**Background**

Laboratories, schools and small workshops dry, degas and store samples under vacuum. They need a bench-top vacuum desiccator chamber that one person can load, pump down and leave while watching the samples. It is a mid-priced product: cost matters, but not ahead of safety and tightness.

**Goals**

- Hold vessels up to 150 mm tall, grouped within a 170 mm circle and weighing 2 kg together, above 1 litre of loose desiccant. Vapour must pass freely between them. The smallest vessel base is 40 mm across.
- Keep the samples visible from all sides.
- Show the vacuum from 0 to −1 bar, readable to 0.05 bar.
- Keep the vacuum with the pump disconnected: from −90 kPa, a rise of at most 10 kPa in 24 hours.
- Let air or dry gas in gently, under fine hand control, with the pump line still attached.
- Open, close and change the desiccant by hand, without tools.

**Constraints**

- Volume: 5,000 a year.
- Full vacuum for weeks at room temperature. Collapse only above three times atmospheric pressure.
- Overall size within a 400 mm cube, with all controls in any working position, pump tube excluded.
- Empty mass at most 2 kg.
- The pump line is 8 mm outside diameter tube. The connection holds a 50 N pull along the tube and releases by hand.
- Indoor use with water vapour; organic solvents are excluded.
- A lid knocked against the bench must not shatter.

# The design

**What the vacuum asks**

Full vacuum puts 0.101 MPa on every outside face, for weeks. That makes creep and buckling the load cases, more than short-term strength. I keep sustained stress in the plastic under 10 MPa. The tightness target also becomes a number: the chamber holds about 9.8 litres, so 100 mbar × 9.8 l / 86,400 s allows 0.011 mbar l/s for all leaks together.

**A round chamber that can still stand up**

1. *Near-sphere, not cylinder.* Even a cylinder only 170 mm wide inside needs flat ends √(0.75 × 0.101 × 85² / 10) = 7.4 mm thick. Against a 4 mm wall, such ends take over three times as long to cool in the mould. A 250 mm sphere with a 4 mm wall carries 0.101 × 125 / (2 × 4) = 1.6 MPa in compression.

2. *Two halves, each with a short upright wall.* Each sphere centre lies 26 mm from the joint. This adds height for samples and gives the side valves an upright wall to stand on. At 150 mm above the shelf the inside is still 197 mm across.

3. *Full domes inside the rings.* A 163 mm ring makes the foot below and the handle above. A flat 4 mm end inside it would see 0.75 × 0.101 × 80² / 4² = 30 MPa. Ends crowned by only 15 mm would snap through at an estimated 0.37 MPa, even as perfect shells without ribs or side port; that is too close to the 3 × 0.101 = 0.304 MPa they must bear. So the sphere runs on inside each ring, which costs 15 mm more height at each end and leaves the bowl's floor 5 mm clear of the bench. I estimate a peak of at most 6 MPa in the shells from the vacuum.

4. *Polycarbonate.* Glass of the same shape would bring the two shells from 1.35 kg to about 2.8 kg, over the mass limit. Acrylic is as clear but cracks more easily when knocked. Polycarbonate's weakness is solvents, which the brief excludes.

**A lid held by air alone**

5. *No clamps or hinge.* Acting on the 255 mm seal circle, the atmosphere presses the lid down with 0.101 × π/4 × 255² = 5.2 kN. Clamps would only add handling.

6. *An O-ring with a hard stop.* A flat gasket would take the whole 5.2 kN and creep. Here the flanges meet, and a groove 3.8 mm deep fixes the squeeze of a 5 mm silicone cord at 1.2 / 5 = 24%, with the groove 79% full. The groove is in the bowl, so the ring stays put when the lid is off. Its inner wall stops the ring from being sucked in.

7. *Cones to find the seat.* The lid's 4 mm skirt and the bowl's step are 20° cones with 1.8 mm of radial play. Set down up to 2.2 mm aside, the lid lands directly on the seal; from up to 3.2 mm the cones lead it there.

**Samples above, desiccant below**

8. *A loose shelf on ribs.* The 232 mm shelf rests on six ribs in the bowl, 57 mm below the joint's mid-plane. About 2.3 litres lie beneath it, and 1 litre of desiccant leaves some 34 mm of air. A vessel 40 mm across and pushed to the wall has its centre about 98 mm out. Six ribs support the shelf's rim out to 116 × cos 30° = 100 mm between them; four would reach only 82 mm, and a heavy vessel would tip it.

9. *3 mm acrylic with nine holes.* Five holes are 35 mm and four are 30 mm, all smaller than the smallest vessel base. Two fingers in a hole lift the shelf out.

**Pumping, holding and venting**

10. *Two needle valves.* A single valve would mean taking the pump tube off to vent. The lower valve serves the pump and the upper one lets gas in. Seven turns from shut to open give fine control, and a lock nut keeps the setting. They are bought complete, with a soft seat and a push-in port for 8 mm tube. They must be plain needle valves, since the check seal of a flow control would bypass the needle.

11. *Parallel threads with rubber seals.* A taper thread seals by wedging, which would keep the polycarbonate bosses in lasting tension. The valves use parallel G1/8 with a bonded seal on the boss's flat face. Each boss is 18 mm across, which leaves 4.1 mm around the thread, close to the shell's wall. The boss face stands 138 mm from the axis, so the swivelling elbow clears the 136.5 mm flange radius.

12. *Gauge upright on the lid.* It has a G1/4 shank that squeezes a rubber washer by 0.6 of 3 mm on the port's floor. Its scale is marked every 0.02 bar. Where the thread starts decides which way the dial faces, so the user turns the lid to suit.

**Making it at 5,000 a year**

- **Bowl and lid:** injection moulded. This asks for an even wall, draft along the pull, ribs thinner than the wall, and one side slide for the valve boss. The bowl's sprue is milled off its crown. The lid is filled through the floor of the gauge port, so machining the port removes the sprue. The valve ports are drilled and tapped in a jig. That leaves the bosses moulded solid, 18 and 20 mm thick, so they cool far more slowly than the wall and may hide voids where the threads are cut. Coring them in the mould must be settled with the moulder first.
- **Shelf:** laser cut from sheet, so it needs no tool.
- **Bought:** valves, gauge, O-ring, bonded seals, gauge washer and 1 m of 8 × 5 mm polyurethane tube. Seals that touch the shells at the ports are fluororubber, because nitrile's plasticiser can craze polycarbonate.

**Putting it together**

1. Slip a bonded seal on each valve, screw one valve into each shell and tighten to 1.4 N m. Use no thread sealant; anaerobic types crack polycarbonate.
2. Drop the washer into the gauge port. Screw the gauge down by hand until it touches, then turn it 160° further.
3. Lay the O-ring in its groove and the shelf on the ribs.
4. Set the lid on, test under vacuum, vent, and pack with the tube.

**Check against the brief**

- **Vessels 150 mm tall in a 170 mm circle:** met; 197 mm across at that height, and 188 mm of height under the gauge boss.
- **2 kg on the shelf:** not shown yet. With all of it on one 40 mm vessel in the middle, a solid disc would see about 3.4 MPa; three times that at the holes would be 10 MPa, which leaves nothing under my limit for sustained stress. The drilled shelf has to be worked out before release, also with the vessel at the rim between two ribs, and made thicker if it exceeds the limit.
- **40 mm bases; 1 litre of desiccant; free passage of vapour:** met, with holes of at most 35 mm and 2.3 litres of room. Vessels filling the 85 mm radius can cover nearly all of the nine holes, but the gap of about 1 mm around the shelf's rim still leaves some 7 cm² open, as much as a 30 mm hole.
- **Visible samples:** met; shells and shelf are clear, though ribs and flanges distort the view locally.
- **Vacuum readable to 0.05 bar:** met, with 0.02 bar marks.
- **Rise of at most 10 kPa in 24 hours:** to be tested. I ask the valve supplier for under 0.003 mbar l/s at each seat, which leaves nearly half the allowance for the other joints.
- **Gentle venting with the pump attached:** layout met; the fineness of control is to be tested.
- **Hand operation without tools:** met, with the lock nuts no more than finger-tight.
- **Weeks at full vacuum:** to be tested. The highest estimated stress in the shells is 9 MPa, under the valves' sealing rings.
- **Collapse above three atmospheres:** to be tested. Creep lowers polycarbonate's stiffness to about 1,900 MPa after 1,000 hours; a perfect sphere then buckles at 1.2 × 1,900 × (4 / 123)² = 2.4 MPa. Moulding errors can cut this to a sixth, or 0.4 MPa. The ribs and the side port may take a quarter of that before it falls to 0.304 MPa.
- **400 mm cube:** met; 375 mm high, and 357 mm wide with the valves on opposite sides and fully open.
- **2 kg empty:** met at about 1.7 kg: shells 1.35, shelf 0.12, bought parts the rest.
- **8 mm tube, 50 N pull, hand release:** the size is met; grip and release are to be tested on the supplier's valve. The pull bends the boss's root by about 2 MPa.
- **Indoor use with water vapour:** met; it touches plastics, rubber, copper alloys and stainless steel.
- **No shattering:** to be tested, above all at the gauge and at the skirt's edge, which is only 0.8 mm thick. A glass window could shatter, so the gauge is ordered with a polycarbonate one, though that scratches more easily, and with a fluororubber gasket, since nitrile can craze it.
- **Mid price:** not costed.

Two further weak spots stay open. Only friction holds the gauge, at an estimated 0.7 N m, so the lid must be lifted by its ring or flange. The gauge needs a lock against turning, which isn't in the model yet. The valve studs will lose some grip as the plastic creeps: I expect about 0.8 N m to remain against 0.3 N m at the knob, still to be tested.

design.py (build123d, millimetres) builds the pieces and their assembly, and ends with product, the parts list, where each made piece names the folder of its shop programs. Its other words: bodies: what moves as one, the first standing still; joins: how the copies of a body hold; joints: a tree, each at 0 in the pose drawn; holds_by: the pair that keeps a setting, or hand, or load; lifts_off: kept on by its weight, or free to be pulled out; stops: copies that meet at the end of a range; order: each copy with the way it comes from, and how far; show: about six seconds of the product at work; comes_out: pulls right out; beside: lies by the product; carries: the load of its use; yearly: how many are made in a year; spec: the ratings, loads, sizes and flows of such a product.

FILE: design.py
"""Vacuum desiccator: two clear shells on an O-ring, a shelf, a bought gauge and two bought needle valves with push-in ports."""
import math

from build123d import *


# Shells; heights run from the middle of the two flanges toward the dome
SHELL_R, SPHERE_Z, HALF_H = 125, 26, 156
WALL, DRAFT = 4, 1
RING_R, RING_T, RING_H = 81.5, 2.5, 37  # with its draft the ring's root is still thinner than the wall
FLANGE_R, FLANGE_H, LEAN, BLEND, EDGE = 136.5, 6, 0.2, 2, 0.7
SKIRT_H, RIM_GAP = 4, 0.5
STEP_R, STEP_H, STEP_PLAY, STEP_ANGLE = 132.4, 2, 1.8, 20  # the lid lands on the seal from 2.2 aside, and cones lead it there from 3.2
SEAL_D, SEAL_CORD, GROOVE_W, GROOVE_H = 250, 5, 6.5, 3.8  # O-ring 250 x 5: squeeze 24%, fill 79%
RIBS, RIB_R, RIB_Z, RIB_T, RIB_H, RIB_DRAFT = 6, 101.5, 57, 2, 40, 0.6
LID_RIB_ANGLE, BOWL_RIB_ANGLE = 7, 22
BOSS_D, BOSS_X, BOSS_Z, BOSS_L = 18, 138, 26, 15
TOP_BOSS_D, TOP_BOSS_Z = 20, 152
SLOPE, STEP_SLOPE = math.tan(math.radians(DRAFT)), math.tan(math.radians(STEP_ANGLE))
CROWN_Z = SPHERE_Z + SHELL_R  # the sphere runs on inside the ring: flatter ends could collapse under the vacuum
LID_RIM_Z = STEP_H - SKIRT_H
BOWL_RIM_Z = RIM_GAP - LID_RIM_Z
BOSS = Plane((-BOSS_X, 0, BOSS_Z), z_dir=(1, 0, 0))

# Shelf
SHELF_D, SHELF_T = 232, 3
LARGE_HOLE, SMALL_HOLE, HOLE_CIRCLE_R, HOLE_PAIRS, HOLE_ANGLE = 35, 30, 72, 4, 20

# Valve ports: parallel G1/8 (ISO 228) for a DIN 3852-2 form A stud, seven threads deep, with a bonded seal on the boss's flat face.
# At 1.4 N m the seal's steel ring presses the polycarbonate with 9 MPa and holds the stud four times as tight as knob and lock nut
G18_D, G18_PITCH, STUD_L, SHOULDER_D, BOSS_MOUTH = 9.728, 0.907, 8, 14, 10.2
SEAL_RING_D, SEAL_RING_T = 16, 1.5  # it fills the gap between boss and elbow
LIP_BORE, LIP_D, LIP_T = 10.7, 12.4, 1.9  # the seal's rubber lip is squeezed 21%
STUD_END = SEAL_RING_T - STUD_L

# Gauge port: parallel G1/4 for the G1/4 B shank of EN 837-1, which seals on a rubber washer on the port's floor and wedges nothing.
# The gauge is screwed down to the washer and 160 degrees on; the lid fits any way round, so the dial needs no set direction
G14_D, G14_PITCH, G14_L, HEX_GAP = 13.157, 1.337, 9, 1
FACE_D, FACE_L, SPIGOT_D, SPIGOT_L = 9.5, 2, 5, 2
TOP_MOUTH, TAP_DEPTH = 14, 10.2
FLOOR_D, FLOOR_HOLE, FLOOR_T = 11.8, 5.5, 5  # the floor bears the washer's 200 N
WASHER_D, WASHER_T, WASHER_SQUEEZE = 10, 3, 0.6  # squeezed 20%
FLOOR_Z = TOP_BOSS_Z + HEX_GAP - G14_L - FACE_L - WASHER_T + WASHER_SQUEEZE

# Valves, bought complete; z runs outward from the boss
HEX_AF, HEX_Z, CORE_TOP = 14, 14, 19
ELBOW_D, ELBOW_Z, ELBOW_ROUND = 18, 1.7, 1
NUT_AF, NUT_H = 7, 3
KNOB_D, KNOB_Z, KNOB_H, KNURLS, KNURL_H = 12, 31, 6, 18, 0.3
STEM_D, CHAMFER, LEAD_IN = 5, 0.4, 0.7
# Of their inside only the air's way and the seat that holds the vacuum are drawn; stem seal, swivel seals and tube claw are left out
STEM_PITCH, TURNS, PLAY = 0.5, 7, 0.04  # seven turns from shut to open
ORIFICE_D, SEAT_Z, CHAMBER_D, TIP_D, TIP_L = 3, 4, 7, 2, 2
SEAT_BORE, SEAT_CORD, RECESS_H = 3.5, 1, 0.8  # the needle lands on the chamber's floor and squeezes the seat's O-ring 20%
WAIST_D, WAIST_L, CROSS_D, CROSS_Z = 10.5, 5, 2.5, 6.3

# Their push-in port for 8 mm tube (tube size of ISO 14743); z runs outward from the valve's axis
TUBE_D, TUBE_BORE, SOCKET_D = 8, 5, 8.3
PORT_D, PORT_L, COLLAR_D, COLLAR_TOP, BUTTON_D, BUTTON_T = 15.5, 21.5, 13.2, 22, 15, 1.2
PORT_NECK_D, PORT_NECK_L, PASSAGE_D, STOP_Z = 12, 9.5, 4, 8.5
SLEEVE_D, BEAD_D, BEAD_L, CATCH_Z, RELEASE = 10.2, 11, 1.2, 18.6, 0.8
PORT = Plane((0, 0, (ELBOW_Z + HEX_Z) / 2), x_dir=(0, 0, 1), z_dir=(1, 0, 0))

# Gauge, bought calibrated; z runs from the socket's axis toward the reader
GAUGE_RISE, BEZEL_D, BEZEL_Z, BEZEL_W, BEZEL_BEVEL, CREST_D, DIAL_D = 38, 57, 9, 7, 3, 50, 47
SWEEP, ZERO_ANGLE, POINTER_ANGLE, SCALE_R, TICK_L, TICK_W = 270, -45, -40, 16, 1.4, 0.35
POINTER_L, POINTER_W, TAIL_L, TAIL_W, HUB_D, CAP_D = 22, 2.4, 9, 6, 5, 3.4
PIN_D, PIN_R = 1.7, 16.5  # the pointer rests on this pin
SCREWS, SCREW_HEAD, HEAD_H = [(-4.5, -15.5), (4.5, -15.5)], 4.4, 1.2
CASE_D, CASE_BACK, CASE_ROUND, STALK_D, PLUG_D, PLUG_H, SUNK = 51, -10, 1.4, 12, 8, 1.5, 3
DIAL_Z, DIAL_T, POINTER_Z, POINTER_T, SPINDLE_D, SCREW_D, SCREW_L = 7.5, 0.6, 10, 0.4, 1.5, 2, 4
GLASS_D, GLASS_Z, GLASS_T, GASKET_T, GASKET_GRIP = 50, 12, 2, 0.8, 0.2
GASKET = (DIAL_D, GLASS_Z - GASKET_T, GLASS_T + 2 * GASKET_T, GLASS_D + 2 * GASKET_T)

TUBE_PATH = [(-175, -1, 22), (-219, -10, 9), (-254, -49, 4), (-255, -94, 8), (-223, -134, 14), (-177, -148, 10), (-129, -138, 4.5),
             (-108, -105, 5), (-117, -52, 7), (-143, -16, 6), (-181, 14, 4), (-222, 14, 6), (-246, -26, 13), (-252, -71, 12.5),
             (-237, -112, 6), (-198, -152, 5), (-149, -168, 11.5), (-116, -134, 14.5), (-113, -87, 11), (-133, -47, 6), (-168, -16, 5)]

UP = (Align.CENTER, Align.CENTER, Align.MIN)


def half_section(*points):
    """A round piece's half section, from (diameter, z) corners."""
    with BuildSketch(Plane.XZ) as section:
        Polygon(*[(d / 2, z) for d, z in points], align=None)
    return section.sketch


def band(inner_d, z, width, outer_d):
    """Half section of a plain ring or groove, from z upward."""
    return half_section((inner_d, z), (outer_d, z), (outer_d, z + width), (inner_d, z + width))


def hexagon(across_flats, z, top):
    """A hexagon whose corners are taken off by 30 degree cones."""
    small, large = across_flats - CHAMFER / 2, 1.2 * across_flats
    rise = (large - small) / 2 * math.tan(math.radians(30))
    with BuildPart() as part:
        with BuildSketch(Plane.XY.offset(z)):
            RegularPolygon(across_flats / 2, 6, major_radius=False)
        extrude(amount=top - z)
        revolve(half_section((0, z), (small, z), (large, z + rise), (large, top - rise), (small, top), (0, top)), mode=Mode.INTERSECT)
    return part.part


def dome(inset):
    """Half section of all that lies inset or more under a shell's skin: drafted mouth and sphere."""
    with BuildSketch() as section:
        with BuildLine():
            arc = CenterArc((0, SPHERE_Z), SHELL_R - inset, DRAFT, 90 - DRAFT)
            start = arc @ 0
            Polyline(start, (start.X + (start.Y + STEP_H) * SLOPE, -STEP_H), (0, -STEP_H), arc @ 1)
        make_face()
    return section.sketch


def shell(joint, rib_angle, ports):
    """What bowl and lid share; joint is the flange's face, from its rim inward."""
    ring_z, lean = HALF_H - RING_H, RING_H * SLOPE
    with BuildPart() as part:
        # Shelf ribs
        with BuildSketch(Plane.XY.offset(RIB_Z)):
            with PolarLocations(RIB_R, RIBS, rib_angle):
                Rectangle(SHELL_R - RIB_R, RIB_T, align=(Align.MIN, Align.CENTER))
        extrude(amount=RIB_H, taper=-RIB_DRAFT)
        revolve(Plane.XZ * dome(WALL / 2), mode=Mode.INTERSECT)
        # Wall, flange and ring
        with BuildSketch(Plane.XZ) as section:
            add(dome(0))
            Polygon((SHELL_R, -FLANGE_H), (FLANGE_R, -FLANGE_H), joint[0], (FLANGE_R - FLANGE_H * SLOPE, FLANGE_H - LEAN),
                    (SHELL_R, FLANGE_H), align=None)
            Polygon((RING_R - RING_T - lean, ring_z), (RING_R + lean, ring_z), (RING_R, HALF_H), (RING_R - RING_T, HALF_H), align=None)
            add(dome(WALL), mode=Mode.SUBTRACT)
            Polygon((0, -FLANGE_H), (FLANGE_R, -FLANGE_H), *joint, align=None, mode=Mode.SUBTRACT)
            fillet(section.vertices().sort_by_distance((SHELL_R, FLANGE_H))[0], BLEND)
            chamfer(section.vertices().sort_by_distance((FLANGE_R, FLANGE_H))[0], EDGE)
            chamfer([v for v in section.vertices() if v.X > WALL and v.Y > ring_z], EDGE)
        revolve()
        # Valve boss with the G1/8 port
        with BuildSketch(BOSS):
            Circle(BOSS_D / 2)
        extrude(amount=BOSS_L, taper=-DRAFT)
        fillet(part.edges(Select.NEW), BLEND / 2)
        if ports:
            with Locations(-BOSS):
                CounterSinkHole(G18_D / 2, BOSS_MOUTH / 2, BOSS_L + WALL, 90)
    return part.part


def make_bowl(ports=True):
    foot_r = STEP_R + (STEP_H + BOWL_RIM_Z) * STEP_SLOPE
    with BuildPart() as bowl:
        add(shell([(FLANGE_R, BOWL_RIM_Z), (foot_r, BOWL_RIM_Z), (STEP_R, -STEP_H), (0, -STEP_H)], BOWL_RIB_ANGLE, ports))
        with BuildSketch(Plane.XZ) as groove:
            with Locations(((SEAL_D + GROOVE_W) / 2, -STEP_H)):
                Trapezoid(GROOVE_W + LEAN, GROOVE_H, 90 - 2 * DRAFT, align=(Align.CENTER, Align.MIN))
            chamfer(groove.vertices().group_by(Axis.Y)[-1], CHAMFER)
        revolve(mode=Mode.SUBTRACT)
    return bowl.part


def make_lid(ports=True):
    skirt_r, foot = STEP_R + STEP_PLAY, FLOOR_Z - FLOOR_T
    with BuildPart() as lid:
        add(shell([(FLANGE_R, LID_RIM_Z), (skirt_r + SKIRT_H * STEP_SLOPE, LID_RIM_Z), (skirt_r, STEP_H), (0, STEP_H)], LID_RIB_ANGLE, ports))
        # Gauge boss, drafted both ways from the crown
        revolve(half_section((0, foot), (TOP_BOSS_D - 2 * LEAN, foot), (TOP_BOSS_D, CROWN_Z - WALL / 2),
                             (TOP_BOSS_D - LEAN, TOP_BOSS_Z), (0, TOP_BOSS_Z)))
        fillet(lid.edges(Select.NEW), BLEND / 2)
        fillet(lid.faces().filter_by(Plane.XY).sort_by_distance((0, 0, foot))[0].edges(), BLEND)
        if ports:  # G1/4 thread, the washer's seat and the passage through the floor
            with Locations((0, 0, TOP_BOSS_Z)):
                CounterSinkHole(G14_D / 2, TOP_MOUTH / 2, TAP_DEPTH, 90)
                CounterBoreHole(FLOOR_HOLE / 2, FLOOR_D / 2, TOP_BOSS_Z - FLOOR_Z)
    return lid.part


def make_shelf():
    with BuildPart() as shelf:
        with BuildSketch():
            Circle(SHELF_D / 2)
            Circle(LARGE_HOLE / 2, mode=Mode.SUBTRACT)
            for d, angle in (SMALL_HOLE, HOLE_ANGLE), (LARGE_HOLE, HOLE_ANGLE + 180 / HOLE_PAIRS):
                with PolarLocations(HOLE_CIRCLE_R, HOLE_PAIRS, angle):
                    Circle(d / 2, mode=Mode.SUBTRACT)
        extrude(amount=SHELF_T)
    return shelf.part


def make_valve_core():
    with BuildPart() as core:
        # Stud, and the shoulder that carries the elbow
        revolve(band(0, STUD_END, STUD_L, G18_D))
        chamfer(core.edges().sort_by(Axis.Z)[0], LEAD_IN)
        revolve(band(0, SEAL_RING_T, HEX_Z - SEAL_RING_T, SHOULDER_D))
        revolve(band(WAIST_D, CROSS_Z - CROSS_D / 2, WAIST_L, SHOULDER_D), mode=Mode.SUBTRACT)
        add(hexagon(HEX_AF, HEX_Z, CORE_TOP))
        # Orifice, the seat's recess, needle chamber and the stem's thread
        revolve(band(0, STUD_END, STUD_L + SEAT_Z, ORIFICE_D), mode=Mode.SUBTRACT)
        revolve(band(0, SEAT_Z - RECESS_H, RECESS_H, SEAT_BORE + 2 * SEAT_CORD), mode=Mode.SUBTRACT)
        revolve(band(0, SEAT_Z, HEX_Z - SEAT_Z, CHAMBER_D), mode=Mode.SUBTRACT)
        revolve(band(0, HEX_Z, CORE_TOP - HEX_Z, STEM_D), mode=Mode.SUBTRACT)
        with Locations(Plane.XZ * Pos(0, CROSS_Z)):
            Hole(CROSS_D / 2)
    return core.part


def make_needle():
    piston_d, piston_top = CHAMBER_D - PLAY, HEX_Z - TURNS * STEM_PITCH
    with BuildPart() as needle:  # metering taper, piston and threaded stem
        revolve(half_section((0, SEAT_Z - TIP_L), (TIP_D, SEAT_Z - TIP_L), (ORIFICE_D, SEAT_Z), (piston_d, SEAT_Z), (piston_d, piston_top),
                             (STEM_D, piston_top), (STEM_D, KNOB_Z + KNOB_H), (0, KNOB_Z + KNOB_H)))
    return needle.part


def make_lock_nut():
    with BuildPart() as nut:
        add(hexagon(NUT_AF, 0, NUT_H))
        Hole(STEM_D / 2)
    return nut.part


def make_knob():
    with BuildPart() as knob:
        with BuildSketch():
            Polygon(*[Vector(KNOB_D / 2 - KNURL_H * (n % 2), 0).rotate(Axis.Z, 180 * n / KNURLS) for n in range(2 * KNURLS)], align=None)
        extrude(amount=KNOB_H)
        with BuildSketch(Plane.XZ) as section:  # both rims are chamfered
            Rectangle(KNOB_D / 2 + CHAMFER, KNOB_H, align=Align.MIN)
            chamfer(section.vertices().group_by(Axis.X)[-1], 2 * CHAMFER)
        revolve(mode=Mode.INTERSECT)
        Hole(STEM_D / 2)
    return knob.part


def make_elbow():
    port_axis, bore_z = Axis(PORT.location), CATCH_Z - 2 * BEAD_L
    with BuildPart() as elbow:
        revolve(band(0, ELBOW_Z, HEX_Z - ELBOW_Z, ELBOW_D))
        fillet(elbow.edges().filter_by(GeomType.CIRCLE), ELBOW_ROUND)
        revolve(PORT * half_section((0, 0), (PORT_NECK_D, 0), (PORT_NECK_D, PORT_NECK_L), (PORT_D, PORT_NECK_L + ELBOW_ROUND),
                                    (PORT_D, PORT_L), (0, PORT_L)), port_axis)
        Hole((SHOULDER_D + PLAY) / 2)
        # Passage, the tube's socket and the collar's seat
        for d, z in (PASSAGE_D, 0), (SOCKET_D, STOP_Z), (COLLAR_D, bore_z):
            revolve(PORT * band(0, z, PORT_L - z, d), port_axis, mode=Mode.SUBTRACT)
    return elbow.part


def make_release_sleeve():
    button_z = COLLAR_TOP + RELEASE
    with BuildPart() as sleeve:
        revolve(band(SOCKET_D, button_z, BUTTON_T, BUTTON_D))
        chamfer(sleeve.edges().filter_by(GeomType.CIRCLE).group_by(Axis.Z)[-1], CHAMFER)
        revolve(band(SOCKET_D, CATCH_Z, button_z - CATCH_Z, SLEEVE_D))
        revolve(band(SOCKET_D, CATCH_Z - BEAD_L, BEAD_L, BEAD_D))  # the bead catches behind the collar
    return sleeve.part


def make_ring(bore, d, height):
    """Washer, collar, and both parts of the bonded seal."""
    with BuildPart() as ring:
        revolve(band(bore, 0, height, d))
    return ring.part


def make_o_ring(bore, cord):
    with BuildPart() as ring:
        Torus((bore + cord) / 2, cord / 2)
    return ring.part


def make_gauge_socket():
    case_z, thread_end = GAUGE_RISE - CASE_D / 2, HEX_GAP - G14_L
    with BuildPart() as socket:
        revolve(band(0, thread_end, G14_L, G14_D))
        chamfer(socket.edges().sort_by(Axis.Z)[0], LEAD_IN)
        # Sealing face, and the spigot that centres the washer
        revolve(band(0, thread_end - FACE_L, FACE_L, FACE_D))
        revolve(band(0, thread_end - FACE_L - SPIGOT_L, SPIGOT_L, SPIGOT_D))
        add(hexagon(HEX_AF, HEX_GAP, case_z))
        revolve(band(0, case_z, SUNK, STALK_D))
        Hole(ORIFICE_D / 2)
    return socket.part


def make_gauge_case():
    # The bought gauge's Bourdon tube and movement lie behind the dial and are left undrawn
    top = BEZEL_Z + BEZEL_W
    with BuildPart() as case:
        revolve(band(0, BEZEL_Z, BEZEL_W, BEZEL_D))
        chamfer(case.edges().sort_by(Axis.Z)[-1], BEZEL_BEVEL)
        revolve(band(0, CASE_BACK, BEZEL_Z - CASE_BACK, CASE_D))
        fillet(case.edges().filter_by(GeomType.CIRCLE), CASE_ROUND)
        # The bezel slopes from its crest down to the window
        revolve(half_section((0, DIAL_Z), (DIAL_D, DIAL_Z), (DIAL_D, top - EDGE), (CREST_D, top), (0, top)), mode=Mode.SUBTRACT)
        revolve(band(*GASKET), mode=Mode.SUBTRACT)
        with Locations((0, 0, DIAL_Z)):
            Hole(SPINDLE_D / 2 + 0.03, SCREW_L)
            with Locations(*SCREWS):
                Hole(SCREW_D / 2, SCREW_L + 1)
        for d, side in (STALK_D, 1), (PLUG_D, -1):
            with Locations(Plane.XZ.offset(side * CASE_D / 2)):
                Hole(d / 2, SUNK)
    return case.part


def make_gauge_plug():
    with BuildPart() as plug:
        with Locations(Plane.ZX.offset(CASE_D / 2 - SUNK)):
            Cylinder(PLUG_D / 2, SUNK + PLUG_H, align=UP)
        fillet(plug.edges().sort_by(Axis.Y)[-1], EDGE)
    return plug.part


def make_gauge_dial():
    with BuildPart() as dial:
        revolve(band(CAP_D, 0, DIAL_T, DIAL_D))
        with Locations(*SCREWS):
            Hole(1.1 * SCREW_D / 2)
        # V-cut ticks: 0.02 bar inside the scale's circle, 0.5 inHg outside it, every tenth longer
        for steps, side in (50, -1), (60, 1):
            for count, length in (steps, TICK_L), (steps // 10, 2 * TICK_L):
                radius = SCALE_R + side * (length + TICK_W) / 2
                with Locations((0, 0, DIAL_T)), PolarLocations(radius, count + 1, ZERO_ANGLE, SWEEP, endpoint=True):
                    Box(length, TICK_W, TICK_W, rotation=(45, 0, 0), mode=Mode.SUBTRACT)
        with PolarLocations(PIN_R, 1, ZERO_ANGLE):  # stop pin
            Cylinder(PIN_D / 2, POINTER_Z + 2 * POINTER_T - DIAL_Z, align=UP)
    return dial.part


def make_gauge_screw():
    with BuildPart() as screw:
        Cylinder(SCREW_HEAD / 2, HEAD_H, align=UP)
        fillet(screw.edges().sort_by(Axis.Z)[-1], EDGE)
        revolve(band(0, -SCREW_L, SCREW_L, SCREW_D))
        with Locations((0, 0, HEAD_H)), PolarLocations(0, 2, angular_range=180):
            Box(SCREW_HEAD / 2, HEAD_H / 2, HEAD_H, mode=Mode.SUBTRACT)
    return screw.part


def make_gauge_pointer():
    tail, waist, tip = TAIL_W / 2, POINTER_W / 2, TICK_W
    with BuildPart() as pointer:
        with BuildSketch(Plane.XY.offset(POINTER_Z)):
            Polygon((-TAIL_L, tail), (-TAIL_L, -tail), (-HUB_D / 2, -waist), (POINTER_L, -tip), (POINTER_L, tip), (-HUB_D / 2, waist), align=None)
            Circle(HUB_D / 2)
            Circle(SPINDLE_D / 2, mode=Mode.SUBTRACT)
        extrude(amount=POINTER_T)
    return pointer.part


def make_gauge_spindle():
    foot, cap_z = DIAL_Z - SCREW_L, POINTER_Z + POINTER_T
    with BuildPart() as spindle:
        revolve(band(0, foot, cap_z - foot, SPINDLE_D))
        revolve(band(0, cap_z, DIAL_T, CAP_D))
    return spindle.part


def make_gauge_gasket():
    with BuildPart() as gasket:  # a channel whose lips grip the window
        revolve(band(*GASKET))
        revolve(band(0, GLASS_Z + GASKET_GRIP, GLASS_T - 2 * GASKET_GRIP, GLASS_D), mode=Mode.SUBTRACT)
    return gasket.part


def make_gauge_window():
    with BuildPart() as window:
        Cylinder(GLASS_D / 2, GLASS_T, align=UP)
    return window.part


def make_tube():
    with BuildPart() as tube:
        with BuildLine():
            path = Spline(*TUBE_PATH)
        with BuildSketch(Plane(path @ 0, z_dir=path % 0)):
            Circle(TUBE_D / 2)
            Circle(TUBE_BORE / 2, mode=Mode.SUBTRACT)
        sweep()
    return tube.part


# Where things stand; the pump port faces the front, the vent port the back
OUT = Vector(-1, 0, 0)
LID_AT = Location((0, 0, HALF_H))
GAUGE_AT = Location((0, 0, HALF_H + TOP_BOSS_Z + GAUGE_RISE), (90, 0, 0))
VALVES = [Plane((-BOSS_X, 0, HALF_H + z), x_dir=(0, -1, 0), z_dir=OUT).location for z in (-BOSS_Z, BOSS_Z)]
ELBOWS = [at * Rot(Z=swivel) for at, swivel in zip(VALVES, (0, 190))]
PORTS = [at * PORT.location for at in ELBOWS]

if __name__ == "__main__":
    assembly = Compound(children=[
        LID_AT * Rot(X=180) * make_bowl(),  # Bowl-1
        LID_AT * make_lid(),  # Lid-1
        LID_AT * Pos(Z=STEP_H - GROOVE_H + SEAL_CORD / 2) * make_o_ring(SEAL_D, SEAL_CORD),  # Flange seal-1
        Location((0, 0, HALF_H - RIB_Z)) * make_shelf(),  # Shelf-1
        *[at * make_ring(LIP_D, SEAL_RING_D, SEAL_RING_T) for at in VALVES],  # Seal ring
        *[at * Pos(Z=(SEAL_RING_T - LIP_T) / 2) * make_ring(LIP_BORE, LIP_D, LIP_T) for at in VALVES],  # Thread seal
        *[at * Rot(Z=20) * make_valve_core() for at in VALVES],  # Valve core
        *[at * Pos(Z=SEAT_Z - RECESS_H + SEAT_CORD / 2) * make_o_ring(SEAT_BORE, SEAT_CORD) for at in VALVES],  # Seat seal
        *[at * make_needle() for at in VALVES],  # Needle
        *[at * Pos(Z=CORE_TOP) * make_lock_nut() for at in VALVES],  # Lock nut
        *[at * Pos(Z=KNOB_Z) * make_knob() for at in VALVES],  # Knob
        *[at * make_elbow() for at in ELBOWS],  # Elbow
        *[at * Pos(Z=CATCH_Z) * make_ring(SLEEVE_D + PLAY, COLLAR_D, COLLAR_TOP - CATCH_Z) for at in PORTS],  # Collar
        *[at * make_release_sleeve() for at in PORTS],  # Release sleeve
        LID_AT * Pos(Z=FLOOR_Z) * make_ring(SPIGOT_D, WASHER_D, WASHER_T),  # Gauge washer-1
        LID_AT * Pos(Z=TOP_BOSS_Z) * Rot(Z=15) * make_gauge_socket(),  # Gauge socket-1
        GAUGE_AT * make_gauge_case(),  # Gauge case-1
        GAUGE_AT * make_gauge_plug(),  # Gauge plug-1
        GAUGE_AT * Pos(Z=DIAL_Z) * make_gauge_dial(),  # Gauge dial-1
        *[GAUGE_AT * Pos(x, y, DIAL_Z + DIAL_T) * make_gauge_screw() for x, y in SCREWS],  # Gauge screw
        GAUGE_AT * make_gauge_spindle(),  # Gauge spindle-1
        GAUGE_AT * Rot(Z=POINTER_ANGLE) * make_gauge_pointer(),  # Gauge pointer-1
        GAUGE_AT * make_gauge_gasket(),  # Gauge gasket-1
        GAUGE_AT * Pos(Z=GLASS_Z) * make_gauge_window(),  # Gauge window-1
        Location() * make_tube(),  # Tube-1
    ])


def thread(male, d, pitch, start, end, x=0, y=0):
    return {"male": male, "d": d, "pitch": pitch, "from": [x, y, start], "to": [x, y, end]}


def valve(n, name, shell_body):
    """How valve n moves, passes air and is fitted."""
    core, seat, needle, nut, knob, elbow, collar, sleeve = unit = [f"{piece}-{n}" for piece in (
        "Valve core", "Seat seal", "Needle", "Lock nut", "Knob", "Elbow", "Collar", "Release sleeve")]
    seal = [f"Seal ring-{n}", f"Thread seal-{n}"]
    stem, port = {"at": VALVES[n - 1].position, "axis": OUT}, Plane(PORTS[n - 1])
    return {
        "fixed": [core, seat, *seal],
        "bodies": {f"{name} needle": [needle, knob], f"{name} nut": [nut], f"{name} elbow": [elbow, collar], f"{name} sleeve": [sleeve]},
        "joins": [[knob, needle, "press"]],
        "joints": [
            {"name": f"{name} valve", "type": "screw", "on": shell_body, "moves": f"{name} needle", **stem, "pitch": STEM_PITCH,
             "range": [0, OPEN], "after": {f"{name} lock": UNLOCKED}, "holds_by": [nut, core]},
            {"name": f"{name} lock", "type": "screw", "on": f"{name} needle", "moves": f"{name} nut", **stem, "pitch": STEM_PITCH,
             "range": [0, 360 * (KNOB_Z - CORE_TOP - NUT_H) / STEM_PITCH]},
            {"name": f"{name} swivel", "type": "hinge", "on": shell_body, "moves": f"{name} elbow", **stem, "holds_by": [core, elbow]},
            {"name": f"{name} release", "type": "slide", "on": f"{name} elbow", "moves": f"{name} sleeve",
             "at": port.origin, "axis": -port.z_dir, "range": [0, RELEASE]}],
        "stops": [*({"joint": f"{name} valve", "at": end, "between": [needle, core]} for end in (0, OPEN)),
                  *({"joint": f"{name} release", "at": end, "between": [sleeve, collar]} for end in (0, RELEASE))],
        "flow": {"of": "air", "bar": -1, "in": stem["at"] + OUT * (STUD_END + 1), "out": port.origin + port.z_dir * CATCH_Z,
                 "open": {f"{name} valve": OPEN}, "shut": {f"{name} valve": 0}, "bore": 2},
        "loads": [{"joint": f"{name} valve", "newton_metres": 0.3}, {"on": collar, "newtons": 50, "way": port.z_dir}],
        "order": {"group": f"{name} valve", "steps": [{"put": unit}, {"put": seal, "from": -OUT, "travel": 10}]}}


OPEN, UNLOCKED, LIFT = 360 * TURNS, 180, 80
PUMP, VENT = valve(1, "pump", "bowl"), valve(2, "vent", "lid")
# Bought units, each drawn as several pieces; the valve is a plain needle valve, since a flow control's check seal would bypass the needle
VALVE = "elbow needle valve G1/8, 8 mm push-in, no check seal, soft seat, -1 to 9 bar"
BONDED_SEAL = f"bonded seal G1/8, {LIP_BORE} x {SEAL_RING_D} x {SEAL_RING_T}, self-centring"
GAUGE = "vacuum gauge 50 mm, 0 to -1 bar, glycerine filled, G1/4 B (EN 837-1), polycarbonate window, FKM gasket"
GAUGE_FIXED = ["Gauge socket-1", "Gauge case-1", "Gauge plug-1", "Gauge dial-1", "Gauge screw-1", "Gauge screw-2",
               "Gauge gasket-1", "Gauge window-1"]
GAUGE_HAND = ["Gauge spindle-1", "Gauge pointer-1"]
SIDE_PORT = {"male": False, "d": G18_D, "pitch": G18_PITCH, "from": [-BOSS_X, 0, BOSS_Z], "to": [WALL - SHELL_R, 0, BOSS_Z]}

product = {
    "name": "Vacuum desiccator",
    "yearly": 5000,
    "pieces": {
        "Bowl": {"folder": "bowl", "material": "PC", "finish": "clear", "threads": [SIDE_PORT]},
        "Lid": {"folder": "lid", "material": "PC", "finish": "clear",
                "threads": [SIDE_PORT, thread(False, G14_D, G14_PITCH, TOP_BOSS_Z, TOP_BOSS_Z - TAP_DEPTH)]},
        "Shelf": {"folder": "shelf", "material": "acrylic", "finish": "acrylic"},
        "Valve core": {"bought": VALVE, "material": "brass", "finish": "nickel",
                       "threads": [thread(True, G18_D, G18_PITCH, SEAL_RING_T, STUD_END), thread(False, STEM_D, STEM_PITCH, HEX_Z, CORE_TOP)]},
        "Seat seal": {"bought": VALVE, "material": "rubber NBR", "finish": "black rubber"},
        "Needle": {"bought": VALVE, "material": "brass", "finish": "brass",
                   "threads": [thread(True, STEM_D, STEM_PITCH, HEX_Z - TURNS * STEM_PITCH, KNOB_Z)]},
        "Lock nut": {"bought": VALVE, "material": "brass", "finish": "nickel", "threads": [thread(False, STEM_D, STEM_PITCH, 0, NUT_H)]},
        "Knob": {"bought": VALVE, "material": "brass", "finish": "nickel"},
        "Elbow": {"bought": VALVE, "material": "acetal (POM)", "finish": "#c4bdb0 plastic"},
        "Collar": {"bought": VALVE, "material": "stainless steel 304", "finish": "stainless steel"},
        "Release sleeve": {"bought": VALVE, "material": "acetal (POM)", "finish": "#eee4d8 plastic"},
        # Fluororubber lies on the polycarbonate, which nitrile's plasticiser would craze
        "Seal ring": {"bought": BONDED_SEAL, "material": "stainless steel 304", "finish": "stainless steel"},
        "Thread seal": {"bought": BONDED_SEAL, "material": "rubber FKM", "finish": "black rubber"},
        "Gauge washer": {"bought": f"rubber washer {SPIGOT_D} x {WASHER_D} x {WASHER_T}, 80 Shore A", "material": "rubber FKM", "finish": "black rubber"},
        "Flange seal": {"bought": f"ORING {SEAL_D}x{SEAL_CORD}", "material": "silicone", "finish": "#1028a8 rubber"},
        "Tube": {"bought": "polyurethane tube 8 x 5, 1 m", "material": "TPU", "finish": "#0860d0 plastic"},
        "Gauge socket": {"bought": GAUGE, "material": "brass", "finish": "brass", "threads": [thread(True, G14_D, G14_PITCH, HEX_GAP, HEX_GAP - G14_L)]},
        "Gauge case": {"bought": GAUGE, "material": "stainless steel 304", "finish": "chrome", "grams": 90,
                       "threads": [thread(False, SCREW_D, 0.4, DIAL_Z, DIAL_Z - SCREW_L - 1, *at) for at in SCREWS]},
        "Gauge plug": {"bought": GAUGE, "material": "rubber NBR", "finish": "black rubber"},
        "Gauge dial": {"bought": GAUGE, "material": "aluminium", "finish": "#b4b2b4 paint"},
        "Gauge screw": {"bought": GAUGE, "material": "brass", "finish": "brass", "threads": [thread(True, SCREW_D, 0.4, 0, -SCREW_L)]},
        "Gauge spindle": {"bought": GAUGE, "material": "brass", "finish": "brass"},
        "Gauge pointer": {"bought": GAUGE, "material": "aluminium", "finish": "black paint"},
        "Gauge gasket": {"bought": GAUGE, "material": "rubber FKM", "finish": "black rubber"},
        "Gauge window": {"bought": GAUGE, "material": "PC", "finish": "clear"}},
    "bodies": {"bowl": ["Bowl-1", "Flange seal-1", "Shelf-1", *PUMP["fixed"]], "lid": ["Lid-1", "Gauge washer-1", *GAUGE_FIXED, *VENT["fixed"]],
               "pointer": GAUGE_HAND, **PUMP["bodies"], **VENT["bodies"]},
    "joins": [["Shelf-1", "Bowl-1", "rests"], ["Flange seal-1", "Bowl-1", "rests"], ["Gauge plug-1", "Gauge case-1", "press"],
              ["Gauge pointer-1", "Gauge spindle-1", "press"], *PUMP["joins"], *VENT["joins"]],
    "joints": [
        {"name": "lid", "type": "slide", "on": "bowl", "moves": "lid", "at": LID_AT.position, "axis": [0, 0, 1], "range": [0, LIFT],
         "comes_out": True, "lifts_off": True},
        {"name": "pointer", "type": "hinge", "on": "lid", "moves": "pointer", "at": GAUGE_AT.position, "axis": [0, -1, 0],
         "range": [0, SWEEP], "holds_by": "load"},
        *PUMP["joints"], *VENT["joints"]],
    "stops": [{"joint": "lid", "at": 0, "between": ["Lid-1", "Bowl-1"]}, {"joint": "pointer", "at": 0, "between": ["Gauge pointer-1", "Gauge dial-1"]},
              *PUMP["stops"], *VENT["stops"]],
    "order": [
        PUMP["order"], VENT["order"],
        # Valves and gauge are screwed in
        {"group": "lid", "steps": [{"put": ["Lid-1"]}, {"put": ["@vent valve"], "from": OUT, "travel": 20},
                                   *({"put": copies, "from": [0, 0, 1], "travel": 20} for copies in (["Gauge washer-1"], GAUGE_FIXED + GAUGE_HAND))]},
        {"put": ["Bowl-1"]}, {"put": ["@pump valve"], "from": OUT, "travel": 20},
        *({"put": [copy], "from": [0, 0, 1], "travel": LIFT} for copy in ("Flange seal-1", "Shelf-1", "@lid")),
        {"put": ["Tube-1"], "from": OUT, "travel": LIFT}],
    "beside": ["Tube-1"],
    "carries": [{"on": ["Shelf-1"], "newtons": 20}],
    "spec": {"size": [None, None, 375], "grams": 1730, "mates": [["Bowl-1", "G1/8"], ["Lid-1", "G1/8"], ["Lid-1", "G1/4"]],
             "flows": [PUMP["flow"], VENT["flow"], {**PUMP["flow"], "in": VENT["flow"]["out"], "open": {"pump valve": OPEN, "vent valve": OPEN}}],
             "loads": [{"in": "Bowl-1", "bar": -1}, {"in": "Lid-1", "bar": -1}, *PUMP["loads"], *VENT["loads"]]},
    "show": [{"move": {"pump lock": UNLOCKED, "vent lock": UNLOCKED}, "seconds": 0.5},
             {"move": {"pump valve": OPEN / 2, "pointer": 0.9 * SWEEP}, "seconds": 1.8}, {"move": {"pump valve": 0}, "seconds": 1},
             {"move": {"vent valve": 720, "pointer": 0}, "seconds": 1.4}, {"move": {"lid": LIFT}, "seconds": 1.3}],
}
